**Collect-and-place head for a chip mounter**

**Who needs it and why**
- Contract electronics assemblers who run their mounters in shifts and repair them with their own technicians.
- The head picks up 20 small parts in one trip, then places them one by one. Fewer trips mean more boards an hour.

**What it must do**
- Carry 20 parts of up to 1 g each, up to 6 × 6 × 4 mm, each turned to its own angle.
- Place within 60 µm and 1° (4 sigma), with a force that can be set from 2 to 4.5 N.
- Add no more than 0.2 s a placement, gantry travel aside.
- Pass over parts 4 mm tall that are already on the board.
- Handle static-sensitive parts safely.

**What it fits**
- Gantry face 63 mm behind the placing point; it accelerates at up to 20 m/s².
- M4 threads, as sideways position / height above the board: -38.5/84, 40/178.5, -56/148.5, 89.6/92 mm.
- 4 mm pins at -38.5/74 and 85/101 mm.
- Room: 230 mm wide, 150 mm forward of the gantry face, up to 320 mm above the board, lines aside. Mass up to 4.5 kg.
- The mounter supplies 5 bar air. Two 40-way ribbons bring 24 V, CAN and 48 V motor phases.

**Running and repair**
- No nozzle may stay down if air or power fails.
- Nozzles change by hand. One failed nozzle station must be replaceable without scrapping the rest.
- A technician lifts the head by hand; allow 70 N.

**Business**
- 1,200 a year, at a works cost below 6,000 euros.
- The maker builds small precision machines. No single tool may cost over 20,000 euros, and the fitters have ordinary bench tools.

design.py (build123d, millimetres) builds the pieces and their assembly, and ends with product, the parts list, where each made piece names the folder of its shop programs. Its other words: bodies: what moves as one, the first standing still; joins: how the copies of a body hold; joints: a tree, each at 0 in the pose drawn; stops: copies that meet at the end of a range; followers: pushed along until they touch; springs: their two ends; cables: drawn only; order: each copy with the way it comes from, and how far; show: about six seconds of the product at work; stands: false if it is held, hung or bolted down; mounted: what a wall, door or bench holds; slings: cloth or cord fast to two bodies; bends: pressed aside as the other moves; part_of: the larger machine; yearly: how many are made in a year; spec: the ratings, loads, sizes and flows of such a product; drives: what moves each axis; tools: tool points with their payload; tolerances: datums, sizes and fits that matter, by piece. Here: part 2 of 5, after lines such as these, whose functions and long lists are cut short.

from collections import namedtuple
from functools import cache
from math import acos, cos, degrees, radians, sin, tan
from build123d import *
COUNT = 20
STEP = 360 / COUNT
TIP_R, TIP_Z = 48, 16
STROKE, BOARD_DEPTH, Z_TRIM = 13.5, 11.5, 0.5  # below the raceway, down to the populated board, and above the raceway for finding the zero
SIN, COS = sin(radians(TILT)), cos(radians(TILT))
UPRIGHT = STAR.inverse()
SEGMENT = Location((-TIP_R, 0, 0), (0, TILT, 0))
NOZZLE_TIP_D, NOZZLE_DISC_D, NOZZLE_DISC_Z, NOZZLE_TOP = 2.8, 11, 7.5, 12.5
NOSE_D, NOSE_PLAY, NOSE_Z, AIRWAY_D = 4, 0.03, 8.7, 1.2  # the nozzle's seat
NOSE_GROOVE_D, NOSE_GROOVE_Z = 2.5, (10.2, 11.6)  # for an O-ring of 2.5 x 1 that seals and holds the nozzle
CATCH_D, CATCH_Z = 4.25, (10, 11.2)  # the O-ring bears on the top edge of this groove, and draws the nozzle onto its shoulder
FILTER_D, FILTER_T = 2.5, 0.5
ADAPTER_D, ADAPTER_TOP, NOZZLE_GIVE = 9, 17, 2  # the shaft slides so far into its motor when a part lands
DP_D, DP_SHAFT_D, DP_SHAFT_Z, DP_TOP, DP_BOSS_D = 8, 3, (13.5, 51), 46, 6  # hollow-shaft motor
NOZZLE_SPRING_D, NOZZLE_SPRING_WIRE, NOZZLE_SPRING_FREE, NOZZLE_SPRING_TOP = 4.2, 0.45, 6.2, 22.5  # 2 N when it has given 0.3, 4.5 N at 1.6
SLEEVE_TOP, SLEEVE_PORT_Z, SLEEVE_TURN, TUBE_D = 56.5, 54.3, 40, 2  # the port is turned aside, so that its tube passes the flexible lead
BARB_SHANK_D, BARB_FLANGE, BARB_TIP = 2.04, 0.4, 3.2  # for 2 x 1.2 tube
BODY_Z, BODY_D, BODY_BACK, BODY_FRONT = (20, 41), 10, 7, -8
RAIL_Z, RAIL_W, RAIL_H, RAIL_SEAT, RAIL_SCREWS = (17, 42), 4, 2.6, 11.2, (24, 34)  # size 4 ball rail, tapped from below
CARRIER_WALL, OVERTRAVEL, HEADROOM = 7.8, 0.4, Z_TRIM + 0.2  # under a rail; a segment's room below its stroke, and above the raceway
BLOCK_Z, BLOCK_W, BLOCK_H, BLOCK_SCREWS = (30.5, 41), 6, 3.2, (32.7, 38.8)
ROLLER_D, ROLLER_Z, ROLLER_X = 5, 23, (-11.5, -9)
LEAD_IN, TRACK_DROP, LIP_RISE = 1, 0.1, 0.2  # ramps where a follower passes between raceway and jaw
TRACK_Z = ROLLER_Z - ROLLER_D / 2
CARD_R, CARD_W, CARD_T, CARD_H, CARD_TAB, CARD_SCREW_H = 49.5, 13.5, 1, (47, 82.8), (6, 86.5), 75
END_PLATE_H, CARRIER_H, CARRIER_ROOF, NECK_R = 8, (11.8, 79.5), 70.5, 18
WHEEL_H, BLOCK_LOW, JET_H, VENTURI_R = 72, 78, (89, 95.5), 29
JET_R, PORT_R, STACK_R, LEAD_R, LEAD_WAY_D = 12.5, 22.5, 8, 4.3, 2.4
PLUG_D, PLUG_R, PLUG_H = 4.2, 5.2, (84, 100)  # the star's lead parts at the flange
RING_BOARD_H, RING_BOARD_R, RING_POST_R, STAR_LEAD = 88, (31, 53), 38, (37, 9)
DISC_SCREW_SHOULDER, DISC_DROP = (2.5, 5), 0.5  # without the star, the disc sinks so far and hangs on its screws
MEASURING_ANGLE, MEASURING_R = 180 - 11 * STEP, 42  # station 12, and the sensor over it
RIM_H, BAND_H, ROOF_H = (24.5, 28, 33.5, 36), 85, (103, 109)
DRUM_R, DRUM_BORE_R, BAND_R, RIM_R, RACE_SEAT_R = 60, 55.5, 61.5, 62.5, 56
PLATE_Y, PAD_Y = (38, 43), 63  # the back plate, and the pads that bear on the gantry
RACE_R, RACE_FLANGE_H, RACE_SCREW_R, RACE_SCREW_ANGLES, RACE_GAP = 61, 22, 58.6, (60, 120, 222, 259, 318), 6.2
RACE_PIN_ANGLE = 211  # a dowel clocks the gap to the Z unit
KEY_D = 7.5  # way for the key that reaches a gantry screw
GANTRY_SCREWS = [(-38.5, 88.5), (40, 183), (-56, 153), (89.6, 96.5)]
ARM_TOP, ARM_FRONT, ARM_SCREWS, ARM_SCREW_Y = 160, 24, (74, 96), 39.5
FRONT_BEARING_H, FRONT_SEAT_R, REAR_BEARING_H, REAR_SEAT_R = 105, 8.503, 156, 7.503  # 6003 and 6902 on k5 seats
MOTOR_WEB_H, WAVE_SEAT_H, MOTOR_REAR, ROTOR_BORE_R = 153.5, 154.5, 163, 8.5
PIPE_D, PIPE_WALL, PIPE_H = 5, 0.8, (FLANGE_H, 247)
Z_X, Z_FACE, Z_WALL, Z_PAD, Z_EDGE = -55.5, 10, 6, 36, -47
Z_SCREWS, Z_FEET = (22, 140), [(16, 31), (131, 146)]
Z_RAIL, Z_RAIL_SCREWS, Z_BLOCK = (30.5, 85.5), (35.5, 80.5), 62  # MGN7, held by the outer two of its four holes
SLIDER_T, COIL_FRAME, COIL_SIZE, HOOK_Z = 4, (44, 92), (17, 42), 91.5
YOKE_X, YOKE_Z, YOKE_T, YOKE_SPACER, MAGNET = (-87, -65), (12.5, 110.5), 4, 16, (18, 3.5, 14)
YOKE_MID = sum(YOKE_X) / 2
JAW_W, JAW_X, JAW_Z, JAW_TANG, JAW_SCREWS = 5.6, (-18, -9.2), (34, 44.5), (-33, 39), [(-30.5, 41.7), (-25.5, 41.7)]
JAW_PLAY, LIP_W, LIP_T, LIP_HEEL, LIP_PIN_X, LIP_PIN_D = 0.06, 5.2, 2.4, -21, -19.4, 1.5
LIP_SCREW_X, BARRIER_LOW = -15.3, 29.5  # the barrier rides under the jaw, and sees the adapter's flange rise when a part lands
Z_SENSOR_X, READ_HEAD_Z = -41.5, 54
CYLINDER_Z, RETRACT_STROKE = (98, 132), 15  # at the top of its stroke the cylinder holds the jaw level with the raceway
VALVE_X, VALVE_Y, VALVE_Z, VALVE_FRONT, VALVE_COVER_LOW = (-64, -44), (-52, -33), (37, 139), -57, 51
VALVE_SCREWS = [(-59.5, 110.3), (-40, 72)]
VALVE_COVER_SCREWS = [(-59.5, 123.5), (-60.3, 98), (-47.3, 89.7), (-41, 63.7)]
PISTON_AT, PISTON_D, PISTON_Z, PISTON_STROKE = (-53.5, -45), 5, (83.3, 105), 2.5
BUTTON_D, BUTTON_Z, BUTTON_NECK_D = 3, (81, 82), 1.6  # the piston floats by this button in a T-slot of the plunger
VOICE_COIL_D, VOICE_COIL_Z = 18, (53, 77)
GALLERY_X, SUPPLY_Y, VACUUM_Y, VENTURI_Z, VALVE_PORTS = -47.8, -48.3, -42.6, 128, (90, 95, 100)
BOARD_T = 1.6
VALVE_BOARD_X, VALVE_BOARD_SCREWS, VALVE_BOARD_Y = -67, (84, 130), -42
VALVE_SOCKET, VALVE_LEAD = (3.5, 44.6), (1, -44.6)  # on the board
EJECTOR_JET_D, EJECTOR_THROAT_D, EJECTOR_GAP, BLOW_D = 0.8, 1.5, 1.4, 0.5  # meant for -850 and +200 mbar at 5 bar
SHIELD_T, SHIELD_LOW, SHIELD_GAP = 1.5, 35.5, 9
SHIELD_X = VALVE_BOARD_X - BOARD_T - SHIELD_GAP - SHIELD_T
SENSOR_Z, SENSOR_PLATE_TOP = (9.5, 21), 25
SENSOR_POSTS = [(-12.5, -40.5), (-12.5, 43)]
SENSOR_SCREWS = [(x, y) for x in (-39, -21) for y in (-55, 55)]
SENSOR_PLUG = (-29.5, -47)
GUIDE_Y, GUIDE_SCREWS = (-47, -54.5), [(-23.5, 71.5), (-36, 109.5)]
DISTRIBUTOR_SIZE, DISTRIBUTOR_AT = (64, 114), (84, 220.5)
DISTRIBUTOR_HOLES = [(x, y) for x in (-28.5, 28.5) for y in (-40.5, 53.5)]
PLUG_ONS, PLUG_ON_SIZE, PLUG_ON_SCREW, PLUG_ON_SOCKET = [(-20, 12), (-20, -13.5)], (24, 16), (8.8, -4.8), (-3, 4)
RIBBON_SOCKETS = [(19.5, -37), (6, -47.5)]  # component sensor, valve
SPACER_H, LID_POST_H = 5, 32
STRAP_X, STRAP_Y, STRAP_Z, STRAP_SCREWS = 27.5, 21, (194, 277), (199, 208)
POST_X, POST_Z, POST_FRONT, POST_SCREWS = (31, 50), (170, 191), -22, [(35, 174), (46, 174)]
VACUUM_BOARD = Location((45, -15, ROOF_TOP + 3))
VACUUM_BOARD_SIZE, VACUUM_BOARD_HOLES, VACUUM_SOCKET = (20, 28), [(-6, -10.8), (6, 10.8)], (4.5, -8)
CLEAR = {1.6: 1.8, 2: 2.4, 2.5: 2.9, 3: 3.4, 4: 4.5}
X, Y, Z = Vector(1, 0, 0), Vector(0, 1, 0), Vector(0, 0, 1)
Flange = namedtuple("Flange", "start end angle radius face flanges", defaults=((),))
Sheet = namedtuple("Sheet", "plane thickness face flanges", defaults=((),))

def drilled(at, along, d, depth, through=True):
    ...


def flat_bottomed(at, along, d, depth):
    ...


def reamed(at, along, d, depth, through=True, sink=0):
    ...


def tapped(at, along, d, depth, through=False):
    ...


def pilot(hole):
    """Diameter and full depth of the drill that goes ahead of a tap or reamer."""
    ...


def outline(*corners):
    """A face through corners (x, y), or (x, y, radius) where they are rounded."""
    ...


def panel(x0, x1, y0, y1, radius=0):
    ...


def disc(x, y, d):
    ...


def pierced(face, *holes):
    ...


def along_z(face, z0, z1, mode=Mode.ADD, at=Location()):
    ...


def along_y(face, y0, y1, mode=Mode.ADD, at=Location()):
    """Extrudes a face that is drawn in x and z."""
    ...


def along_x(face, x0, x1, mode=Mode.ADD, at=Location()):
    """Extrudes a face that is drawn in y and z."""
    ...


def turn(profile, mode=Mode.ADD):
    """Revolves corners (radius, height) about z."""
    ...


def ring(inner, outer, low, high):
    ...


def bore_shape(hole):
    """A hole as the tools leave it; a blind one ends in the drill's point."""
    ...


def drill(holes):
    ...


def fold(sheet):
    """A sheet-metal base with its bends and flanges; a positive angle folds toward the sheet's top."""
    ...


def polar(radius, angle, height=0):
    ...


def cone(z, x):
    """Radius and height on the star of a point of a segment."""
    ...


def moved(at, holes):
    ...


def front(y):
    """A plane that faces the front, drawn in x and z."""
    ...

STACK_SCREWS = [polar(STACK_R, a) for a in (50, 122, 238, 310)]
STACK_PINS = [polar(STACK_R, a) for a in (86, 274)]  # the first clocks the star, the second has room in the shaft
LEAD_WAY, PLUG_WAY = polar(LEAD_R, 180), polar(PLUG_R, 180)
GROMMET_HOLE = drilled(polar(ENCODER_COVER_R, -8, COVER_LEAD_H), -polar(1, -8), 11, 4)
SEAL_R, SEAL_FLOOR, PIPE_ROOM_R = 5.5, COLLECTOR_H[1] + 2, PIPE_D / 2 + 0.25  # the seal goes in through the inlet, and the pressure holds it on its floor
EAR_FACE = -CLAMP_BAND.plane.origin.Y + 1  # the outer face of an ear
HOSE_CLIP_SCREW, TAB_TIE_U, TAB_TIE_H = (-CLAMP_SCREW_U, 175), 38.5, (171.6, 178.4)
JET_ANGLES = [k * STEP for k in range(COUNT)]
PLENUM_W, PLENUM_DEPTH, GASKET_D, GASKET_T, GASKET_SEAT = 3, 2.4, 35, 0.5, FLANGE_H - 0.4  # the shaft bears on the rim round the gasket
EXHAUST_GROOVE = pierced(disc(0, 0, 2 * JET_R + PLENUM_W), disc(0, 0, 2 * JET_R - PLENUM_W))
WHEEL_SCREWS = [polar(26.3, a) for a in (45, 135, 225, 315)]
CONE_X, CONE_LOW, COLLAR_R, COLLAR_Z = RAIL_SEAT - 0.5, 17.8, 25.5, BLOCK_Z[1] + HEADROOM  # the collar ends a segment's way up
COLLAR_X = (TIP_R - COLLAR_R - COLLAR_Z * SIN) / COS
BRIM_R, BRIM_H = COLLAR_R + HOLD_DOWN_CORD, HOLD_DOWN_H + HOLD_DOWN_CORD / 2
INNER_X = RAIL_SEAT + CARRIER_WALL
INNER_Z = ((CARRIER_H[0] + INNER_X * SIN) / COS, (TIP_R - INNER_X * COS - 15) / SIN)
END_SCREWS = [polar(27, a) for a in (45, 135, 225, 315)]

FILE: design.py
STAR_CARRIER = [
    (cone(INNER_Z[0], INNER_X)[0], CARRIER_H[0]), (31, CARRIER_H[0]), cone(CONE_LOW, CONE_X), cone(COLLAR_Z, CONE_X), cone(COLLAR_Z, COLLAR_X), (COLLAR_R, BRIM_H), (BRIM_R, BRIM_H), (BRIM_R, BRIM_H + 1.2),
    (NECK_R - 0.02, 42, 1), (NECK_R - 0.02, CARRIER_H[1] - 0.4), (NECK_R - 0.4, CARRIER_H[1]), (0, CARRIER_H[1]), (0, CARRIER_ROOF), (15, CARRIER_ROOF), (15, cone(INNER_Z[1], INNER_X)[1])]
RAIL_GROOVE_W, RAIL_GROOVE_Z = RAIL_W + 0.05, (14, 49)
RAIL_HOLES = moved(SEGMENT, [drilled((RAIL_SEAT, 0, z), X, CLEAR[1.6], CARRIER_WALL + 0.2) for z in RAIL_SCREWS])  # screwed from inside, so that a segment comes off whole
CARRIER_TOP_HOLES = [
    *[drilled(at + Z * CARRIER_H[1], -Z, CLEAR[3], 9) for at in STACK_SCREWS],
    drilled(PLUG_WAY + Z * CARRIER_H[1], -Z, PLUG_D + 0.1, 9),
    *[reamed(at + Z * CARRIER_H[1], -Z, 2, 4.8, False) for at in STACK_PINS],
    *[drilled(polar(JET_R, a, CARRIER_H[1] - PLENUM_DEPTH), -Z, 2.8, CARRIER_H[1] - CARRIER_ROOF - PLENUM_DEPTH) for a in range(15, 360, 30)],  # exhaust
]
CARRIER_LEAD_H = 62
LEAD_OUTLET = drilled((NECK_R, 0, CARRIER_LEAD_H), -X, LEAD_WAY_D, 3.5)
CARRIER_JIG_HOLES = [*[tapped(at + Z * CARRIER_H[0], Z, 2, 4) for at in END_SCREWS], LEAD_OUTLET]


def make_star_carrier():
    with BuildPart() as carrier:
        turn(STAR_CARRIER)
        along_z(EXHAUST_GROOVE, CARRIER_H[1] - PLENUM_DEPTH, CARRIER_H[1], Mode.SUBTRACT)
        groove = SEGMENT * Solid.make_box(7, RAIL_GROOVE_W, RAIL_GROOVE_Z[1] - RAIL_GROOVE_Z[0], Plane((RAIL_SEAT - 7, -RAIL_GROOVE_W / 2, RAIL_GROOVE_Z[0])))
        with PolarLocations(0, COUNT):
            add([groove, *map(bore_shape, RAIL_HOLES)], mode=Mode.SUBTRACT)
        drill(CARRIER_TOP_HOLES + CARRIER_JIG_HOLES)
    return carrier.part


STOP_Z = BLOCK_Z[0] - STROKE - OVERTRAVEL
END_PLATE = [(0, END_PLATE_H), (32, END_PLATE_H), (cone(STOP_Z, 8.4)[0], 10.5), cone(STOP_Z, 8.4), (31.5, CARRIER_H[0]), (0, CARRIER_H[0])]  # its rim stops the segments
EXHAUST_R = 16
SILENCER_THREAD = tapped((0, 0, END_PLATE_H), Z, 3, CARRIER_H[0] - END_PLATE_H, True)
END_PLATE_HOLES = [
    *[drilled(at + Z * END_PLATE_H, Z, CLEAR[2], CARRIER_H[0] - END_PLATE_H) for at in END_SCREWS],
    *[drilled(polar(EXHAUST_R, a, END_PLATE_H), Z, 7, CARRIER_H[0] - END_PLATE_H) for a in range(0, 360, 45)],
    *[drilled(at + Z * END_PLATE_H, Z, 6, CARRIER_H[0] - END_PLATE_H) for at in STACK_SCREWS],  # the stack's screws and their key pass here
]


def make_end_plate():
    with BuildPart() as plate:
        turn(END_PLATE)
        drill([SILENCER_THREAD] + END_PLATE_HOLES)
    return plate.part


RING_POSTS = [polar(RING_POST_R, a) for a in (45, 135, 225, 315)]
WHEEL_BORE_R, WHEEL_WINDOW_R, WHEEL_WINDOW_W = 24, 37, 12
WHEEL_HOLES = [*[drilled(at + Z * BLOCK_LOW, -Z, CLEAR[2.5], 6) for at in WHEEL_SCREWS], *[tapped(at + Z * BLOCK_LOW, -Z, 2.5, 6, True) for at in RING_POSTS]]
WHEEL_RIM_HOLES = [tapped(polar(CARD_R, a, CARD_SCREW_H), -polar(1, a), 1.6, 3.6) for a in JET_ANGLES]


def wheel_face():
    """A flat for each segment's board, and four windows."""
    with BuildSketch(mode=Mode.PRIVATE) as sketch:
        RegularPolygon(CARD_R, COUNT, major_radius=False, rotation=STEP / 2)
        Circle(WHEEL_BORE_R, mode=Mode.SUBTRACT)
        with PolarLocations(0, 4):
            SlotArc(Edge.make_circle(WHEEL_WINDOW_R, start_angle=-27, end_angle=27), WHEEL_WINDOW_W, mode=Mode.SUBTRACT)
    return sketch.face()


def make_board_wheel():
    with BuildPart() as wheel:
        along_z(wheel_face(), WHEEL_H, BLOCK_LOW)
        drill(WHEEL_HOLES + WHEEL_RIM_HOLES)
    return wheel.part


TRACK_EDGE, TRACK_END = cone(TRACK_Z, ROLLER_X[1] + 0.2), cone(TRACK_Z, -14.2)  # the followers roll between these
RACEWAY_HOLES = [drilled(polar(RACE_SCREW_R, a, RACE_FLANGE_H), Z, 2.7, RIM_H[0] - RACE_FLANGE_H) for a in RACE_SCREW_ANGLES]
RACEWAY_PIN_HOLE = drilled(polar(RACE_SCREW_R, RACE_PIN_ANGLE, RACE_FLANGE_H), Z, 2.1, RIM_H[0] - RACE_FLANGE_H)
RAMP_X, RAMP_FOOT = (-13.5, -8), RACE_GAP / 2 + LEAD_IN
RAMP_TOP = TIP_Z + TRACK_Z + RAMP_FOOT**2 / (2 * TRACK_EDGE[0]) * SIN  # the track rises a little on each side of the station


def ramp(side):
    """The section of the lead-in at one end of the track, seen upright."""
    return outline(*[(side * (RAMP_FOOT + k * LEAD_IN), RAMP_TOP + k * TRACK_DROP + up) for k, up in ((-1.5, 0), (0.5, 0), (0.5, 1), (-1.5, 1))])


def raceway_profile(stock=0):
    """With so much stock to grind on the track."""
    return [(50.3, 18.6), (54, 18.6), (55.5, RACE_FLANGE_H), (RACE_R - 0.4, RACE_FLANGE_H), (RACE_R, RACE_FLANGE_H + 0.4), (RACE_R, RIM_H[0]), (RACE_SEAT_R - 0.06, RIM_H[0]), (RACE_SEAT_R - 0.06, 25.7),
            (RACE_SEAT_R - 0.4, 26), (TRACK_END[0], 26), *[(r, height + stock) for r, height in (TRACK_END, TRACK_EDGE)]]


def make_raceway():
    with BuildPart() as raceway:
        turn(raceway_profile())
        along_z(panel(-RACE_R - 1, 0, -RACE_GAP / 2, RACE_GAP / 2), 18, 27, Mode.SUBTRACT)  # the jaw's gap
        for side in (-1, 1):
            along_x(ramp(side), *RAMP_X, Mode.SUBTRACT, UPRIGHT)
        drill([*RACEWAY_HOLES, RACEWAY_PIN_HOLE])
    return raceway.part


# ================================================================ Segment
RIB_W, BODY_CORE_D, DATUM_LIP = 5, DP_D - 0.3, (1, 0.8)
BODY_BORE = reamed((0, 0, BODY_Z[0]), Z, DP_D + 0.04, BODY_Z[1] - BODY_Z[0], sink=0.3)
SCREW_SEAT_X = BODY_BACK - 1.2
BODY_HOLES = [
    tapped((BODY_FRONT, 0, ROLLER_Z), X, 2, 4.3, True),
    *[flat_bottomed((BODY_FRONT, 0, z), X, 3.2, SCREW_SEAT_X - BODY_FRONT) for z in BLOCK_SCREWS],
    *[drilled((SCREW_SEAT_X, 0, z), X, CLEAR[1.6], BODY_BACK - SCREW_SEAT_X) for z in BLOCK_SCREWS],
]


def body_section():
    """The extruded profile: a sleeve for the motor, a back with a lip that lies against the carriage's side, a rib for the follower."""
    with BuildSketch(mode=Mode.PRIVATE) as section:
        Circle(BODY_D / 2)
        reach, side = BODY_BACK + DATUM_LIP[0], BLOCK_W / 2 + DATUM_LIP[1]
        add(outline((0, -BLOCK_W / 2), (BODY_BACK, -BLOCK_W / 2, 0.4), (BODY_BACK, BLOCK_W / 2), (reach, BLOCK_W / 2), (reach, side, 0.4), (0, side)))
        add(panel(BODY_FRONT, 0, -RIB_W / 2, RIB_W / 2, 0.4))
        Circle(BODY_CORE_D / 2, mode=Mode.SUBTRACT)
    return section.sketch


def make_segment_body():
    with BuildPart() as body:
        along_z(body_section(), *BODY_Z)
        drill([BODY_BORE] + BODY_HOLES)
    return body.part


NOSE_R = (NOSE_D - NOSE_PLAY) / 2
NOZZLE_ADAPTER = [
    (0, NOSE_Z), (NOSE_R - 0.2, NOSE_Z), (NOSE_R, NOSE_Z + 0.3), (NOSE_R, NOZZLE_TOP), (ADAPTER_D / 2, NOZZLE_TOP), (ADAPTER_D / 2, NOZZLE_TOP + 1.5),
    (3.5, NOZZLE_TOP + 2), (3.5, ADAPTER_TOP), (0, ADAPTER_TOP)]
ADAPTER_BORES = [
    flat_bottomed((0, 0, ADAPTER_TOP), -Z, DP_SHAFT_D + 0.05, ADAPTER_TOP - DP_SHAFT_Z[0]), drilled((0, 0, ADAPTER_TOP), -Z, AIRWAY_D, ADAPTER_TOP - NOSE_Z),
    flat_bottomed((0, 0, NOSE_Z), Z, FILTER_D, FILTER_T), drilled((0, 0, NOSE_Z), Z, FILTER_D - 0.4, FILTER_T + 0.2, False)]  # the filter's seat, and room behind it


def make_nozzle_adapter():
    with BuildPart() as adapter:
        turn(NOZZLE_ADAPTER)
        turn(ring(NOSE_GROOVE_D / 2, NOSE_D / 2, *NOSE_GROOVE_Z), Mode.SUBTRACT)
        drill(ADAPTER_BORES)
    return adapter.part


def make_nozzle_spring():  # its top bears on the motor's rotor, and turns with it
    with BuildPart() as spring:
        turn(ring(NOZZLE_SPRING_D / 2 - NOZZLE_SPRING_WIRE, NOZZLE_SPRING_D / 2, 0, NOZZLE_SPRING_TOP - ADAPTER_TOP))
    return spring.part


NOZZLE_CUP_D, NOZZLE_CUP_Z = 1.9, 0.8  # at -600 mbar it holds 0.17 N
SOCKET_FLOOR, BORING_STOCK = NOSE_Z - 0.2, 0.1


def nozzle_profile(stock=0):
    """With so much stock to bore in the socket."""
    socket_r = NOSE_D / 2 - stock
    return [(0.45, NOZZLE_CUP_Z), (NOZZLE_CUP_D / 2, 0), (NOZZLE_TIP_D / 2 - 0.1, 0), (NOZZLE_TIP_D / 2 + 0.1, NOZZLE_DISC_Z - 0.5, 0.5), (NOZZLE_DISC_D / 2, NOZZLE_DISC_Z), (NOZZLE_DISC_D / 2, NOZZLE_DISC_Z + 0.8),
            (3.3, 10.3), (3.2, NOZZLE_TOP), (socket_r + 0.25, NOZZLE_TOP), (socket_r, NOZZLE_TOP - 0.4), (socket_r, SOCKET_FLOOR), (AIRWAY_D / 2, SOCKET_FLOOR)]


def make_nozzle():
    with BuildPart() as nozzle:
        turn(nozzle_profile())
        turn(ring(0, CATCH_D / 2, *CATCH_Z), Mode.SUBTRACT)
    return nozzle.part


SLEEVE_NECK, SLEEVE_WAIST_R, SLEEVE_PILOT_D = DP_TOP + 2, 3.2, DP_BOSS_D + 0.02
AIR_SLEEVE = [
    (DP_BOSS_D / 2 - BORING_STOCK, DP_TOP), (DP_D / 2, DP_TOP), (DP_D / 2 - 0.1, SLEEVE_NECK + 0.5), (SLEEVE_WAIST_R + 0.05, SLEEVE_NECK + 1.5), (SLEEVE_WAIST_R - 0.05, SLEEVE_TOP, 0.5), (0, SLEEVE_TOP),
    (0, SLEEVE_TOP - 1.1), (DP_SHAFT_D / 2 - 0.1, SLEEVE_TOP - 1.1), (DP_SHAFT_D / 2 - 0.05, SLEEVE_NECK), (DP_BOSS_D / 2 - BORING_STOCK, SLEEVE_NECK)]
SLEEVE_GAP_SEAL = flat_bottomed((0, 0, SLEEVE_NECK), Z, DP_SHAFT_D + 0.05, DP_SHAFT_Z[1] + NOZZLE_GIVE + 0.3 - SLEEVE_NECK)  # leaks about 0.8 l/min, of the 7 that a venturi draws
SLEEVE_PORT = flat_bottomed((-4, 0, SLEEVE_PORT_Z), X, BARB_SHANK_D + 0.06, 4)


def sleeve_moulding():
    with BuildPart() as moulding:
        turn(AIR_SLEEVE)
        drill([SLEEVE_PORT])
    return moulding.part


def make_air_sleeve():
    """Pilot and gap seal are cut in one chucking, so that the motor's boss centres the seal on the shaft."""
    with BuildPart() as sleeve:
        add(sleeve_moulding())
        turn(ring(0, SLEEVE_PILOT_D / 2, DP_TOP, SLEEVE_NECK), Mode.SUBTRACT)
        drill([SLEEVE_GAP_SEAL])
    return sleeve.part


# ================================================================ Z unit
YOKE_SCREWS = [(YOKE_MID + x, z) for x in (-5.5, 5.5) for z in (YOKE_Z[0] + YOKE_SPACER / 2, YOKE_Z[1] - YOKE_SPACER / 2)]
SLIDER_SCREWS = [(Z_X + x, Z_BLOCK + z) for x in (-6, 6) for z in (-4, 4)]
CYLINDER_SCREWS = [(Z_X - 4.7, CYLINDER_Z[0] + 5), (Z_X + 4.7, CYLINDER_Z[1] - 5)]
Z_SENSOR_SCREWS = [(Z_SENSOR_X, READ_HEAD_Z + dz) for dz in (-2.6, 2.6)]
Z_BASE_HOLES = [
    *[flat_bottomed((Z_X, Z_FACE, z), Y, 8, 2) for z in Z_SCREWS],
    *[drilled((Z_X, Z_FACE + 2, z), Y, CLEAR[4], Z_PAD - Z_FACE - 2) for z in Z_SCREWS],
    *[tapped((Z_X, Z_FACE, z), Y, 2, Z_WALL, True) for z in Z_RAIL_SCREWS],
    *[tapped((x, Z_FACE, z), Y, 3, Z_WALL, True) for x, z in YOKE_SCREWS],
    *[tapped((x, Z_FACE, z), Y, 2, Z_WALL, True) for x, z in CYLINDER_SCREWS],
    *[drilled((x, Z_FACE, z), Y, CLEAR[2], Z_WALL) for x, z in Z_SENSOR_SCREWS],
]


Z_LEFT, Z_RIB_TOP = Z_X - 9.5, Z_FACE + Z_WALL + 10
Z_BASE_FACE = outline((YOKE_X[0], YOKE_Z[0], 2), (Z_EDGE, YOKE_Z[0], 2), (Z_EDGE, 47, 4.2), (-36.5, 47, 2), (-36.5, 61, 2), (Z_EDGE, 61, 4.2), (Z_EDGE, Z_FEET[1][1], 2), (Z_LEFT, Z_FEET[1][1], 2),
                      (Z_LEFT, YOKE_Z[1], 4.2), (YOKE_X[0], YOKE_Z[1], 2))
Z_FOOT_FACES = [panel(Z_LEFT, Z_EDGE, *foot, 2) for foot in Z_FEET]
Z_RIB_FACE = outline((Z_LEFT, Z_FEET[0][0], 2), (Z_EDGE, Z_FEET[0][0], 2), (Z_EDGE, Z_FEET[0][1], 2), (Z_LEFT + 2.5, Z_FEET[0][1], 4.2), (Z_LEFT + 2.5, Z_FEET[1][0], 4.2), (Z_EDGE, Z_FEET[1][0], 2),
                     (Z_EDGE, Z_FEET[1][1], 2), (Z_LEFT, Z_FEET[1][1], 2))


def make_z_base():
    with BuildPart() as base:
        along_y(Z_BASE_FACE, Z_FACE, Z_FACE + Z_WALL)
        along_y(Z_RIB_FACE, Z_FACE + Z_WALL, Z_RIB_TOP)
        for foot in Z_FOOT_FACES:
            along_y(foot, Z_RIB_TOP, Z_PAD)
        drill(Z_BASE_HOLES)
    return base.part


COIL_AT, COIL_LEAD_Z = (YOKE_MID + 0.5, sum(COIL_FRAME) / 2), 83
COIL_WINDOW = panel(COIL_AT[0] - COIL_SIZE[0] / 2, COIL_AT[0] + COIL_SIZE[0] / 2, COIL_AT[1] - COIL_SIZE[1] / 2, COIL_AT[1] + COIL_SIZE[1] / 2, 3.2)
COIL_LEAD_WAY, COIL_LEAD_FLOOR = panel(COIL_AT[0] + 5, -61, COIL_LEAD_Z - 1.8, COIL_LEAD_Z + 1.8, 1.4), 0.5
SLIDER_CROWN, SLIDER_NOSE = HOOK_Z + 3.5, LIP_HEEL - 0.1
HOOK_SLOT = [(1.8, SLIDER_CROWN), (1.8, HOOK_Z), (4.4, HOOK_Z, 1.3), (4.4, HOOK_Z - RETRACT_STROKE - 2.5, 1.3)]  # the cylinder's rod hooks under its shoulders
SLIDER_FACE = outline((YOKE_X[0] + 0.5, COIL_FRAME[0], 1.5), (-39, COIL_FRAME[0], 3.2), (-35, JAW_TANG[1], 1), (SLIDER_NOSE, JAW_TANG[1], 0.5), (SLIDER_NOSE, 47.5, 1.5), (-30, 48.5, 4), (-37.5, 55, 4), (-37.5, 73, 2),
                      (-48, 76, 3.2), (-48, SLIDER_CROWN, 2), *[(Z_X + x, *rest) for x, *rest in HOOK_SLOT], *[(Z_X - x, *rest) for x, *rest in reversed(HOOK_SLOT)],
                      (-63, SLIDER_CROWN, 1), (-66, COIL_FRAME[1], 3.2), (YOKE_X[0] + 0.5, COIL_FRAME[1], 1.5))
SLIDER_LAP = panel(JAW_TANG[0] - 0.5, SLIDER_NOSE + 5, 32, JAW_Z[1], 1.3)  # the jaw is pushed up against its shoulder, which takes the placing force
SLIDER_HOLES = [
    *[drilled((x, -SLIDER_T / 2, z), Y, CLEAR[2], SLIDER_T) for x, z in SLIDER_SCREWS],
    *[drilled((x, 0, z), Y, 2.2, SLIDER_T / 2) for x, z in JAW_SCREWS],
]


def make_z_slider():
    with BuildPart() as slider:
        along_y(pierced(SLIDER_FACE, COIL_WINDOW), -SLIDER_T / 2, SLIDER_T / 2)
        along_y(SLIDER_LAP, -SLIDER_T / 2, 0, Mode.SUBTRACT)
        along_y(COIL_LEAD_WAY, -SLIDER_T / 2, COIL_LEAD_FLOOR, Mode.SUBTRACT)
        drill(SLIDER_HOLES)
    return slider.part


JAW_BACK, JAW_FLOOR, JAW_ROOF = ROLLER_X[0] - 1, TIP_Z + TRACK_Z, TIP_Z + TRACK_Z + ROLLER_D + JAW_PLAY
JAW_LAP = panel(JAW_TANG[0] - 5, LIP_HEEL, 28, 50, 2.2)
JAW_HOLES = [tapped((x, 0, z), -Y, 2, JAW_W / 2, True) for x, z in JAW_SCREWS]
LIP_THREAD = tapped((LIP_SCREW_X, 0, JAW_ROOF), -Z, 2, JAW_ROOF - JAW_Z[0], True)  # the light barrier's screw enters it from below
LIP_PIN_SEAT = reamed((LIP_PIN_X, 0, JAW_ROOF), -Z, LIP_PIN_D + 0.03, JAW_ROOF - JAW_TANG[1])


def jaw_face(stock=0):
    """With so much stock to grind on the floor of its mouth and on the lip's seat."""
    (heel, nose), (low, top), floor, roof = JAW_X, JAW_Z, JAW_FLOOR + stock, JAW_ROOF + stock
    return outline((*JAW_TANG, 1), (heel, JAW_TANG[1], 1.1), (heel, low, 0.5), (nose, low, 0.5), (nose, floor), (JAW_BACK, floor, 1.1), (JAW_BACK, roof), (LIP_HEEL - 1.2, roof, 1.1), (LIP_HEEL - 1.2, top),
                   (JAW_TANG[0], top, 1))


def lead_ins(width, height, rise):
    """A face of the jaw's mouth from side to side: a flat between two ramps."""
    return [(side * (width / 2 + k * LEAD_IN), height + (k + 1) * rise) for side, k in ((-1, 1), (-1, -1), (1, -1), (1, 1))]


def make_z_jaw():
    with BuildPart() as jaw:
        along_y(jaw_face(), -JAW_W / 2, JAW_W / 2)
        along_y(JAW_LAP, 0, JAW_W / 2, Mode.SUBTRACT)
        along_x(outline(*lead_ins(JAW_W, JAW_FLOOR, -TRACK_DROP), (JAW_W, JAW_ROOF), (-JAW_W, JAW_ROOF)), JAW_BACK, JAW_X[1], Mode.SUBTRACT)
        drill(JAW_HOLES + [LIP_THREAD, LIP_PIN_SEAT])
    return jaw.part


LIP_FACE = panel(LIP_HEEL, JAW_X[1], -LIP_W / 2, LIP_W / 2, 0.5)
LIP_HOLES = [drilled((LIP_SCREW_X, 0, JAW_ROOF + LIP_T), -Z, 2.1, LIP_T), reamed((LIP_PIN_X, 0, JAW_ROOF + LIP_T), -Z, LIP_PIN_D + 0.03, LIP_T)]


def make_jaw_lip():
    with BuildPart() as lip:
        along_z(LIP_FACE, JAW_ROOF, JAW_ROOF + LIP_T)
        along_x(outline(*lead_ins(LIP_W, JAW_ROOF, LIP_RISE), (LIP_W, JAW_FLOOR), (-LIP_W, JAW_FLOOR)), LIP_HEEL, JAW_X[1], Mode.SUBTRACT)
        drill(LIP_HOLES)
    return lip.part


Z_YOKE = Sheet(front(YOKE_T), YOKE_T, pierced(panel(*YOKE_X, *YOKE_Z, 2), *[disc(*at, CLEAR[3]) for at in YOKE_SCREWS]))


def make_z_yoke():
    with BuildPart() as yoke:
        fold(Z_YOKE)
    return yoke.part


YOKE_GAP = 2 * (Z_FACE - YOKE_T)
YOKE_SPACER_HOLES = [drilled((x, -YOKE_GAP / 2, 0), Y, CLEAR[3], YOKE_GAP) for x in (-5.5, 5.5)]


def make_yoke_spacer():
    """Sets the magnets' gap, and leads the flux of the end poles from yoke to yoke."""
    with BuildPart() as spacer:
        along_y(panel(YOKE_X[0] - YOKE_MID, YOKE_X[1] - YOKE_MID, -YOKE_SPACER / 2, YOKE_SPACER / 2), -YOKE_GAP / 2, YOKE_GAP / 2)
        drill(YOKE_SPACER_HOLES)
    return spacer.part


# ================================================================ Pressure valve
def valve_outline(low):
    return outline((VALVE_X[0], low, 1), (-37.5, low, 1), (-37.5, 66, 3.2), (-35.5, 69, 3), (-35.5, 76, 3), (VALVE_X[1], 82.5, 3.2), (VALVE_X[1], VALVE_Z[1], 1), (VALVE_X[0], VALVE_Z[1], 1))


BRACKET_SCREWS = [(-52.5, -37), (-59, -37)]
VALVE_DEPTH = VALVE_Y[1] - VALVE_Y[0]
CROSS_WAYS, BRANCH_Z, BALL_GRIP = [(-43.5, VALVE_PORTS[0]), (-46.5, VALVE_PORTS[2])], 123, 0.05
VALVE_FRONT_HOLES = [
    *[drilled((x, VALVE_Y[0], z), Y, CLEAR[3], VALVE_DEPTH) for x, z in VALVE_SCREWS],
    *[tapped((x, VALVE_Y[0], z), Y, 2, 3.6) for x, z in VALVE_COVER_SCREWS],
]
VALVE_BORES = [
    flat_bottomed((*PISTON_AT, VALVE_Z[0]), Z, VOICE_COIL_D + 0.05, VOICE_COIL_Z[1] - VALVE_Z[0]),
    drilled((*PISTON_AT, VOICE_COIL_Z[1]), Z, PISTON_D + 1, 0.2, False),  # the piston's lead-in
    reamed((*PISTON_AT, VOICE_COIL_Z[1]), Z, PISTON_D, 31, False),
]
EXHAUST_PORT = tapped((GALLERY_X, VALVE_Y[1], VENTURI_Z), -Y, 5, 3.6)
VALVE_JIG_HOLES = [
    # Supply gallery and vacuum gallery
    drilled((GALLERY_X, SUPPLY_Y, VALVE_Z[1]), -Z, 4.2, 40, False), tapped((GALLERY_X, SUPPLY_Y, VALVE_Z[1]), -Z, 5, 5),
    drilled((GALLERY_X, VACUUM_Y, VALVE_Z[1]), -Z, 3.8, 50, False), reamed((GALLERY_X, VACUUM_Y, VALVE_Z[1]), -Z, 4 - BALL_GRIP, 5), reamed((VALVE_X[1], SUPPLY_Y, BRANCH_Z), -X, 2, 3),
    # Ejector: exhaust port, seat of the diffuser, jet
    EXHAUST_PORT, reamed((GALLERY_X, VALVE_Y[1] - 5, VENTURI_Z), -Y, 3, 4.6), drilled((GALLERY_X, VACUUM_Y, VENTURI_Z), -Y, EJECTOR_JET_D, 4.5),
    # Ways from the galleries to the piston, each closed by a ball; the supply's is throttled
    *[drilled((VALVE_X[1], y, z), -X, 1.8, depth, False) for (y, z), depth in zip(CROSS_WAYS, (8.5, 5))], *[reamed((VALVE_X[1], y, z), -X, 2 - BALL_GRIP, 2.5) for y, z in CROSS_WAYS],
    drilled((VALVE_X[1] - 5, *CROSS_WAYS[1]), -X, BLOW_D, 3.2),
    # The pressure sensor's port, the outlet, and the vent above the piston
    *[drilled((VALVE_X[0], PISTON_AT[1], VALVE_PORTS[1]), X, d, depth, d < 2) for d, depth in ((4.6, 1.2), (3.2, 3.3), (1.6, 8.6))],
    tapped((PISTON_AT[0], VALVE_Y[1], VALVE_PORTS[1]), -Y, 5, 4), drilled((PISTON_AT[0], VALVE_Y[1] - 5, VALVE_PORTS[1]), -Y, 2, 6),
    drilled((*PISTON_AT, VALVE_Z[1]), -Z, 3, 30),
    *[tapped((*at, VALVE_Z[1]), -Z, 2.5, 5.5) for at in BRACKET_SCREWS],
    *[tapped((VALVE_X[0], VALVE_BOARD_Y, z), X, 2.5, 5.8) for z in VALVE_BOARD_SCREWS],
]


def make_valve_body():
    with BuildPart() as body:
        along_y(valve_outline(VALVE_Z[0]), *VALVE_Y)
        drill(VALVE_FRONT_HOLES + VALVE_BORES + VALVE_JIG_HOLES)
    return body.part


DIFFUSER_NOSE = VACUUM_Y - 1.9 + EJECTOR_GAP
DIFFUSER_SEAT, DIFFUSER_STEP, DIFFUSER_END = VALVE_Y[1] - pilot(EXHAUST_PORT)[1] - DIFFUSER_NOSE, 5.4, VALVE_Y[1] - 3.25 - DIFFUSER_NOSE
DIFFUSER = [
    (0, 0), (1.1, 0), (1.515, 0.7), (1.515, DIFFUSER_SEAT - 0.34), (2.05, DIFFUSER_SEAT - 0.02), (2.05, DIFFUSER_END), (0, DIFFUSER_END)]  # pressed in, and shut in by the exhaust elbow
DIFFUSER_BORES = [drilled((0, 0, 0), Z, EJECTOR_THROAT_D, DIFFUSER_END), drilled((0, 0, DIFFUSER_END), -Z, 2.2, DIFFUSER_END - DIFFUSER_STEP, False)]


def make_valve_diffuser():
    with BuildPart() as diffuser:
        turn(DIFFUSER)
        drill(DIFFUSER_BORES)
    return diffuser.part


VALVE_COVER_HOLES = [
    *[drilled((x, VALVE_FRONT, z), Y, CLEAR[3], 5) for x, z in VALVE_SCREWS],
    *[drilled((x, VALVE_FRONT, z), Y, 2.2, 5) for x, z in VALVE_COVER_SCREWS],
]
POCKET_DEPTH, POCKET_LEFT, POCKET_RIGHT = 3.2, VALVE_X[0] + 1.6, VALVE_X[1] - 1.6
VALVE_POCKETS = [
    panel(POCKET_LEFT, -54.3, 129.5, 137.4, 1.1), panel(-52.7, POCKET_RIGHT, 129.5, 137.4, 1.1), panel(-55.3, -51.7, 85, 100, 1.1),
    outline((-56, 127.9, 1.1), (-56, 120, 2), (POCKET_LEFT, 119, 1.1), (POCKET_LEFT, 115.5, 1.1), (-55, 115, 3), (-55, 108, 1.1), (POCKET_RIGHT, 108, 1.1), (POCKET_RIGHT, 127.9, 1.1)),
    outline((-57, 106.4, 1.1), (-57, 103.5, 1.1), (-48.5, 103.5, 1), (-48.5, 93, 1.1), (POCKET_RIGHT, 93, 1.1), (POCKET_RIGHT, 106.4, 1.1)),
    outline((POCKET_LEFT, 94.5, 1.1), (POCKET_LEFT, 78.8, 1.1), (-47, 78.8, 1.1), (-47, 81.8, 1.1), (-58.8, 81.8, 2), (-58.8, 94.5, 1.1)),
]
VALVE_WINDOW = panel(POCKET_LEFT, -44.6, VOICE_COIL_Z[0] - 0.4, VOICE_COIL_Z[1] + 0.2, 1.1)  # the voice coil shows here


def make_valve_cover():
    with BuildPart() as cover:
        along_y(pierced(valve_outline(VALVE_COVER_LOW), VALVE_WINDOW), VALVE_FRONT, VALVE_Y[0])
        for pocket in VALVE_POCKETS:
            along_y(pocket, VALVE_FRONT, VALVE_FRONT + POCKET_DEPTH, Mode.SUBTRACT)
        drill(VALVE_COVER_HOLES)
    return cover.part


LAND_R, WAIST_R, WAIST = PISTON_D / 2 - 0.02, 1.6, (VALVE_PORTS[0] + 1.6, VALVE_PORTS[2] - 1.2)  # the bore's hard coat leaves 0.008 a side


def piston_profile(stock=0):
    """With so much stock to grind on the lands, and without the grooves."""
    land = LAND_R + stock
    return [(0, BUTTON_Z[0]), (BUTTON_D / 2, BUTTON_Z[0]), (BUTTON_D / 2, PISTON_Z[0]), (land - 0.3, PISTON_Z[0]), (land, PISTON_Z[0] + 0.3), (land, PISTON_Z[1] - 0.3), (land - 0.3, PISTON_Z[1]), (0, PISTON_Z[1])]


def make_valve_piston():
    with BuildPart() as piston:
        turn(piston_profile())
        turn(ring(WAIST_R, PISTON_D, *WAIST), Mode.SUBTRACT)
        turn(ring(BUTTON_NECK_D / 2, PISTON_D, BUTTON_Z[1], PISTON_Z[0]), Mode.SUBTRACT)
    return piston.part

def shield_sheet():
    """An L-shaped front, folded back over the valve's board."""
    edge, inner, top, foot = SHIELD_X + 2 * SHIELD_T, VALVE_X[0] - 0.3, VALVE_Z[1], VALVE_COVER_LOW - 0.3
    face = outline((edge, SHIELD_LOW), (-37, SHIELD_LOW, 1), (-37, foot, 1), (inner, foot), (inner, top, 1), (edge, top))
    root = VALVE_FRONT + 2 * SHIELD_T
    side = outline((0, 0), (top - SHIELD_LOW, 0), (top - SHIELD_LOW, 23, 2), (0, 23, 2))
    side = pierced(side, *[disc(z - SHIELD_LOW, VALVE_BOARD_Y - root, CLEAR[2.5]) for z in VALVE_BOARD_SCREWS])
    return Sheet(front(VALVE_FRONT + SHIELD_T), SHIELD_T, pierced(face, disc(inner - 0.3, foot - 0.3, 2)), [Flange((edge, SHIELD_LOW), (edge, top), -90, SHIELD_T, side)])


VALVE_SHIELD = shield_sheet()


def make_valve_shield():
    with BuildPart() as shield:
        fold(VALVE_SHIELD)
    return shield.part


INLET_T, INLET_LEAN, INLET_KNEE, INLET_WEB_X, INLET_TAB_Y = 2, 10, 160, -43.3, -61.5
UNION_X, UNION_Z, UNION_EYE = -5.6, (-1, 23), (-54.4, 11)


def inlet_sheet():
    """A web on the valve's top, with a foot, a tab for a key guide, and a leaning arm for the air union."""
    low, fore, aft, reach = VALVE_Z[1] + 2 * INLET_T, INLET_TAB_Y + 2 * INLET_T, VALVE_Y[1] + 2, INLET_WEB_X - INLET_T
    heel, neck = -43.5, -42
    web = outline((fore, 146), (heel - 9, 146, 1), (heel - 9, 152.5, 4.4), (heel, 152.5, 4.4), (heel, low), (aft, low), (aft, INLET_KNEE - 6, 3), (neck, INLET_KNEE - 2, 1.5), (neck, INLET_KNEE), (fore, INLET_KNEE))
    foot = pierced(outline((0, 0), (aft - heel, 0), (aft - heel, 18, 2), (0, 18, 2)), *[disc(aft - y, reach - x, CLEAR[2.5]) for x, y in BRACKET_SCREWS])
    key = (GANTRY_SCREWS[2][1] - 146, reach - GANTRY_SCREWS[2][0])
    tab = pierced(outline((0, 0), (12.5, 0), (12.5, key[1] + 3, 2), (0, key[1] + 3, 2)), disc(*key, KEY_D), panel(key[0] - 2.5, key[0] + 2.5, key[1], key[1] + 5))
    width = neck - fore
    arm = pierced(outline((0, 0), (width, 0), (width, 23, 4), (0, 23, 1)), disc(UNION_EYE[0] - fore, UNION_EYE[1], CLEAR[2.5]))
    return Sheet(Plane.YZ.offset(INLET_WEB_X), INLET_T, web, [
        Flange((aft, low), (heel, low), -90, INLET_T, foot),
        Flange((fore, 146), (fore, 158.5), -90, INLET_T, tab),
        Flange((fore, INLET_KNEE), (neck, INLET_KNEE), -INLET_LEAN, INLET_T, arm)])


INLET_BRACKET = inlet_sheet()
INLET_ARM = Pos(INLET_WEB_X - INLET_T, 0, INLET_KNEE) * Rot(0, -INLET_LEAN, 0) * Pos(INLET_T, 0, 0)  # on the arm's outer root, z along it


def make_inlet_bracket():
    with BuildPart() as bracket:
        fold(INLET_BRACKET)
    return bracket.part


def guide_sheet():
    """A cranked plate that holds the sensor's ribbon and a key guide."""
    (low_y, high_y), x0, x1, knee = GUIDE_Y, -39.5, -26, 98
    face = outline((x0, knee), (x0, knee - 2, 0.6), (-43.6, 93, 3), (-43.6, 84, 3), (-34, 78, 3), (-34, 67, 2), (-19.5, 67, 3.5), (-19.5, 76, 3.5), (-27, 80, 3), (x1, knee - 2), (x1, knee))
    width, rise = x1 - x0, low_y - high_y - 3
    pad = pierced(outline((0, 0), (width, 0), (width, 12.5, 2), (0, 12.5, 2)), disc(GUIDE_SCREWS[1][0] - x0, GUIDE_SCREWS[1][1] - knee - 3, CLEAR[2]))
    return Sheet(front(low_y), 1, pierced(face, disc(*GANTRY_SCREWS[0], KEY_D), disc(*GUIDE_SCREWS[0], CLEAR[2])),
                 [Flange((x0, knee), (x1, knee), 90, 1, panel(0, width, 0, rise), [Flange((0, rise), (width, rise), -90, 1, pad)])])


GUIDE_PLATE = guide_sheet()


def make_guide_plate():
    with BuildPart() as plate:
        fold(GUIDE_PLATE)
    return plate.part


KEY_GUIDE = [(2.3, -1.5), (KEY_D / 2 - 0.02, -1.5), (KEY_D / 2 - 0.02, 0), (4.7, 0), (4.6, 1.4, 0.6), (2.5, 1.4, 0.5)]


def make_key_guide():
    with BuildPart() as guide:
        turn(KEY_GUIDE)
    return guide.part


def make_open_key_guide():
    with BuildPart() as guide:
        turn(KEY_GUIDE)
        along_z(outline((0, 0), (6, -4), (6, 4)), -2, 2, Mode.SUBTRACT)
    return guide.part


# ================================================================ Component sensor's plate
def sensor_outline(inset):
    """A fork that reaches round the working station."""
    half = [(-33, 35 + inset, 4.2), (5 - inset, 35 + inset, 1), (8 - inset, 49, 2), (3 - inset, 61 - inset, 2), (-46 + inset, 61 - inset, 2)]
    return outline(*half, *[(x, -y, r) for x, y, r in reversed(half)])


SENSOR_PLATE_T = SENSOR_PLATE_TOP - SENSOR_Z[1]
SENSOR_PLATE = Sheet(Plane.XY.offset(SENSOR_Z[1]), SENSOR_PLATE_T, pierced(sensor_outline(0.8), Pos(SENSOR_PLUG) * panel(-6.5, 6.5, -4, 4, 2)))
SENSOR_PLATE_HOLES = [
    *[flat_bottomed((*at, SENSOR_Z[1]), Z, 6.2, 2) for at in SENSOR_POSTS],
    *[drilled((*at, SENSOR_Z[1] + 2), Z, CLEAR[3], SENSOR_PLATE_T - 2) for at in SENSOR_POSTS],
    *[drilled((*at, SENSOR_Z[1]), Z, CLEAR[3], SENSOR_PLATE_T) for at in SENSOR_SCREWS],
]


def make_sensor_plate():
    with BuildPart() as plate:
        fold(SENSOR_PLATE)
        drill(SENSOR_PLATE_HOLES)
    return plate.part


# ================================================================ Distributor and its brackets
CARRIER_T, CARRIER_Y = 3, BOARD_T + SPACER_H
CLINCH_D = 4.2


def board_carrier_sheet():
    (x, z), (width, height) = DISTRIBUTOR_AT, DISTRIBUTOR_SIZE
    x0, x1, low, top = x - width / 2 - 1, x + width / 2 + 1, ARM_TOP + 2 * CARRIER_T, z + height / 2 + 1
    reach = PLATE_Y[1] + 0.5 - CARRIER_Y - 2 * CARRIER_T
    face = outline((x0, low + 3), (66, low + 3, 1.5), (66, low), (x1, low), (x1, top, 2), (x0, top, 2))
    face = pierced(face, *[disc(x + a, z + b, CLINCH_D) for a, b in DISTRIBUTOR_HOLES], panel(x - 18, x + 18, z - 32, z + 42, 8))
    foot = pierced(outline((0, 0), (x1 - 66, 0), (x1 - 66, reach, 2), (0, reach, 2)), *[disc(x1 - at, ARM_SCREW_Y - CARRIER_Y - 2 * CARRIER_T, CLEAR[3]) for at in ARM_SCREWS])
    return Sheet(front(CARRIER_Y + CARRIER_T), CARRIER_T, face, [Flange((x1, low), (66, low), -90, CARRIER_T, foot)])


BOARD_CARRIER = board_carrier_sheet()


def make_board_carrier():
    with BuildPart() as carrier:
        fold(BOARD_CARRIER)
    return carrier.part


def strap_sheet():
    with BuildSketch(mode=Mode.PRIVATE) as strap:
        add(outline((STRAP_X - 7, STRAP_Z[0], 2), (STRAP_X + 7, STRAP_Z[0], 2), (STRAP_X + 7, STRAP_Z[1], 7), (STRAP_X - 7, STRAP_Z[1], 7)))
        add([disc(STRAP_X, 266, 8.5), panel(STRAP_X - 2.3, STRAP_X + 2.3, 266, 274, 2.3), panel(STRAP_X - 2.2, STRAP_X + 2.2, 220, 251, 2.2)], mode=Mode.SUBTRACT)
        add([disc(STRAP_X, z, CLEAR[3]) for z in STRAP_SCREWS], mode=Mode.SUBTRACT)
    return Sheet(front(STRAP_Y + 1.5), 1.5, strap.face())


KEYHOLE_STRAP = strap_sheet()


def make_keyhole_strap():
    with BuildPart() as strap:
        fold(KEYHOLE_STRAP)
    return strap.part


CABLE_POST_HOLES = [
    drilled((GANTRY_SCREWS[1][0], PLATE_Y[0], GANTRY_SCREWS[1][1]), -Y, KEY_D, PLATE_Y[0] - POST_FRONT),
    *[tapped((x, PLATE_Y[0], z), -Y, 3, 8) for x, z in POST_SCREWS],
]


POST_SECTION = outline((POST_X[0], POST_Z[0], 2), (POST_X[1], POST_Z[0], 2), (POST_X[1], POST_Z[1], 7), (POST_X[0], POST_Z[1], 7))


def make_cable_post():
    with BuildPart() as post:
        along_y(POST_SECTION, POST_FRONT, PLATE_Y[0])
        drill(CABLE_POST_HOLES)
    return post.part


# ================================================================ Circuit boards
def board_face(size, holes, d):
    return pierced(panel(-size[0] / 2, size[0] / 2, -size[1] / 2, size[1] / 2, 1), *[disc(*at, d) for at in holes])


PLUG_ON_POSTS = [(x + PLUG_ON_SCREW[0], y + PLUG_ON_SCREW[1]) for x, y in PLUG_ONS]
PEG_D, PEGS, RIBBON_PITCH = 1.9, [(-1.9, -5.1), (-1.9, 5.1)], 1.27  # of a 6-way Picoflex socket
RIBBON_PEGS = [(x + a, y + b) for x, y in RIBBON_SOCKETS for a, b in PEGS]
DISTRIBUTOR_FACE = pierced(board_face(DISTRIBUTOR_SIZE, DISTRIBUTOR_HOLES, 3.2), *[disc(*at, 2.2) for at in PLUG_ON_POSTS], *[disc(*at, PEG_D) for at in RIBBON_PEGS])
PLUG_ON_FACE = board_face(PLUG_ON_SIZE, [PLUG_ON_SCREW], 2.2)
VACUUM_FACE = board_face(VACUUM_BOARD_SIZE, VACUUM_BOARD_HOLES, 2.2)
VACUUM_SENSOR = tuple(polar(MEASURING_R, MEASURING_ANGLE) - VACUUM_BOARD.position)[:2]
VALVE_BOARD_W, VALVE_BOARD_ENDS, VALVE_BOARD_AT = 22, (-48, 49.5), (-44, 99)
VALVE_BOARD = Location(Plane((VALVE_BOARD_X, *VALVE_BOARD_AT), x_dir=-Y, z_dir=-X))
VALVE_BOARD_HOLES = [(VALVE_BOARD_AT[0] - VALVE_BOARD_Y, z - VALVE_BOARD_AT[1]) for z in VALVE_BOARD_SCREWS]
VALVE_SENSOR = (VALVE_BOARD_AT[0] - PISTON_AT[1], VALVE_PORTS[1] - VALVE_BOARD_AT[1])
VALVE_FACE = pierced(panel(-VALVE_BOARD_W / 2, VALVE_BOARD_W / 2, *VALVE_BOARD_ENDS, 1), *[disc(*at, 2.7) for at in VALVE_BOARD_HOLES],
                     *[disc(VALVE_SOCKET[0] + b, VALVE_SOCKET[1] + a, PEG_D) for a, b in PEGS])
RING_FACE = pierced(disc(0, 0, 2 * RING_BOARD_R[1]), disc(0, 0, 2 * RING_BOARD_R[0]), *[disc(at.X, at.Y, 2.7) for at in RING_POSTS])
CARD = Location(Plane((-CARD_R, 0, CARD_SCREW_H), x_dir=-Y, z_dir=-X))  # a segment's board, about its screw
CARD_LOW, CARD_TOP, CARD_END = CARD_H[0] - CARD_SCREW_H, CARD_H[1] - CARD_SCREW_H, CARD_TAB[1] - CARD_SCREW_H
CARD_FACE = pierced(outline((-CARD_W / 2, CARD_LOW, 0.5), (CARD_W / 2, CARD_LOW, 0.5), (CARD_W / 2, CARD_TOP - 1, 0.5), (CARD_TAB[0] / 2, CARD_TOP - 1, 1), (CARD_TAB[0] / 2, CARD_END),
                            (-CARD_TAB[0] / 2, CARD_END), (-CARD_TAB[0] / 2, CARD_TOP - 1, 1), (-CARD_W / 2, CARD_TOP - 1, 0.5)), disc(0, 0, 1.8))


def make_distributor_board():
    with BuildPart() as board:
        extrude(DISTRIBUTOR_FACE, amount=BOARD_T)
    return board.part


def make_encoder_board():
    with BuildPart() as board:
        extrude(PLUG_ON_FACE, amount=BOARD_T)
    return board.part


def make_vacuum_board():
    with BuildPart() as board:
        extrude(VACUUM_FACE, amount=BOARD_T)
    return board.part


def make_valve_board():
    with BuildPart() as board:
        extrude(VALVE_FACE, amount=BOARD_T)
    return board.part


def make_star_board():
    with BuildPart() as board:
        extrude(RING_FACE, amount=BOARD_T)
    return board.part


def make_segment_board():
    with BuildPart() as board:
        extrude(CARD_FACE, amount=CARD_T)
    return board.part


# ================================================================ Bought parts
CAP_HEAD = {1.6: (3, 1.5), 2: (3.8, 1.5), 2.5: (4.5, 2), 3: (5.5, 2.5), 4: (7, 3)}  # ISO 4762: head, key
BUTTON_HEAD = {2.5: (4.7, 1.4, 1.5), 3: (5.7, 1.65, 2), 4: (7.6, 2.2, 2.5)}  # ISO 7380: head, height, key


def hexagon(across):
    return outline(*[tuple(polar(across / 2 / cos(radians(30)), a))[:2] for a in range(0, 360, 60)])


@cache
def cap_screw(d, length):
    head, key = CAP_HEAD[d]
    with BuildPart() as screw:
        turn([(0, -length), (0.38 * d, -length), (d / 2, 0.12 * d - length), (d / 2, 0), (head / 2, 0), (head / 2, 0.9 * d), (0.46 * head, d), (0, d)])
        along_z(hexagon(key), 0.45 * d, d, Mode.SUBTRACT)
    return screw.part


@cache
def button_screw(d, length):
    head, height, key = BUTTON_HEAD[d]
    with BuildPart() as screw:
        turn([(0, -length), (0.38 * d, -length), (d / 2, 0.12 * d - length), (d / 2, 0), (head / 2, 0), (head / 2, 0.15 * height), (0.42 * head, 0.6 * height, 0.3 * head), (0.21 * head, height), (0, height)])
        along_z(hexagon(key), 0.35 * height, height, Mode.SUBTRACT)
    return screw.part


@cache
def pan_screw(d, length):
    with BuildPart() as screw:
        turn([(0, -length), (0.38 * d, -length), (d / 2, 0.12 * d - length), (d / 2, 0), (d, 0), (d, 0.8 * d, 0.45 * d), (0, 0.8 * d)])
        for a, b in ((0.5, 0.1), (0.1, 0.5)):
            along_z(panel(-a * d, a * d, -b * d, b * d), 0.4 * d, d, Mode.SUBTRACT)
    return screw.part


@cache
def round_part(*profile):
    with BuildPart() as part:
        turn(profile)
    return part.part


def tube(inner_d, outer_d, low, high):
    return round_part(*ring(inner_d / 2, outer_d / 2, low, high))


def dowel(d, length):
    return round_part((0, 0), (0.4 * d, 0), (d / 2, 0.1 * d), (d / 2, length - 0.1 * d), (0.4 * d, length), (0, length))


@cache
def hex_post(across, height, thread, stud=0, socket=None):
    """A nut, or a spacer with a stud below and a tapped socket above."""
    with BuildPart() as post:
        along_z(hexagon(across), 0, height)
        along_z(disc(0, 0, thread), height - (socket or height), height, Mode.SUBTRACT)
        if stud:
            along_z(disc(0, 0, thread), -stud, 0)
    return post.part


@cache
def block(x0, x1, y0, y1, z0, z1):
    with BuildPart() as part:
        along_z(panel(x0, x1, y0, y1), z0, z1)
    return part.part


@cache
def o_ring(bore, cord):
    with BuildPart() as seal:
        Torus((bore + cord) / 2, cord / 2)
    return seal.part


@cache
def ball(d):
    with BuildPart() as plug:
        Sphere(d / 2)
    return plug.part


def make_set_screw():
    with BuildPart() as screw:
        turn([(0, -4), (1.15, -4), (1.5, -3.64), (1.5, 0), (0, 0)])
        along_z(hexagon(1.5), -1.56, 0, Mode.SUBTRACT)
    return screw.part


def make_shoulder_screw():
    d, length = DISC_SCREW_SHOULDER
    with BuildPart() as screw:
        turn([(0, -length - 3), (0.76, -length - 3), (1, -length - 2.76), (1, -length), (d / 2, -length), (d / 2, 0), (2, 0), (2, 1.6, 0.2), (0, 1.6)])
        along_z(hexagon(1.5), 0.5, 1.6, Mode.SUBTRACT)
    return screw.part


WAVE_R, WAVE_T, WAVE_PRESS = (11, 13.8), 0.4, 0.2


def make_wave_spring():
    """Three waves between the housing's floor and the rear outer ring."""
    rise = REAR_BEARING_H - WAVE_SEAT_H + WAVE_PRESS - WAVE_T
    sections = [Rot(0, 0, angle) * Pos(0, 0, rise * sin(radians(1.5 * angle))**2) * (Plane.XZ * panel(*WAVE_R, 0, WAVE_T)) for angle in range(0, 121, 10)]
    wave = Solid.make_loft([section.outer_wire() for section in sections])
    with BuildPart() as spring:
        with PolarLocations(0, 3):
            add(wave)
    return spring.part


def make_locknut():
    with BuildPart() as nut:
        turn(ring(7.5, 11, 0.5, 5))
        turn(ring(7.5, 9.5, 0, 0.5))
        with PolarLocations(11, 4):
            Box(3, 4, 12, mode=Mode.SUBTRACT)
    return nut.part


def make_rotary_seal():
    """Its lip faces the pressure and bears on the air pipe."""
    low, top, lip = SEAL_FLOOR, SEAL_FLOOR + 3.5, PIPE_D / 2
    return round_part((lip + 0.2, low), (SEAL_R + 0.1, low), (SEAL_R + 0.1, top), (SEAL_R - 0.9, top), (SEAL_R - 0.9, low + 1.2), (lip + 0.9, low + 1.2), (lip + 0.7, top - 0.5), (lip - 0.2, top - 0.8))


def make_grommet():
    groove, wall = GROMMET_HOLE.d / 2, 3.5
    return round_part((4, -wall - 1.5, 0.7), (groove + 1.5, -wall - 1.5, 0.7), (groove + 1.5, -wall), (groove, -wall), (groove, 0), (groove + 1.5, 0), (groove + 1.5, 1.5, 0.7), (4, 1.5, 0.7))


def make_cable_tie(d):
    """Drawn tight round a bundle, with its head on +x."""
    with BuildPart() as tie:
        turn(ring(d / 2, d / 2 + 1, -1.25, 1.25))
        along_z(panel(d / 2 + 0.5, d / 2 + 4, -2.2, 2.2, 0.6), -2.2, 2.2)
    return tie.part


def make_tab_tie():
    """Through the two slots of the cable tab, round the cables that leave the encoder cover."""
    (low, high), back = TAB_TIE_H, EAR_FACE + 1
    with BuildPart() as tie:
        along_x(pierced(panel(-9, back + 1, low - 1, high + 1, 1.3), panel(-8, back, low, high, 0.3)), TAB_TIE_U - 1.25, TAB_TIE_U + 1.25)
        along_x(panel(-12, -8.5, low, low + 4.4, 0.6), TAB_TIE_U - 2.2, TAB_TIE_U + 2.2)
    return tie.part


COLLECTOR_HUB_SCREW = flat_bottomed((0, 7, 211.5), -Y, 3, 5)


def make_collector_rotor():
    with BuildPart() as rotor:
        turn([(2.52, 209), (7, 209), (7, 213.9), (5, 213.9), (5, 218), (6, 218), (6, 236), (5, 236), (5, 239), (2.52, 239)])
        drill([COLLECTOR_HUB_SCREW])
    return rotor.part
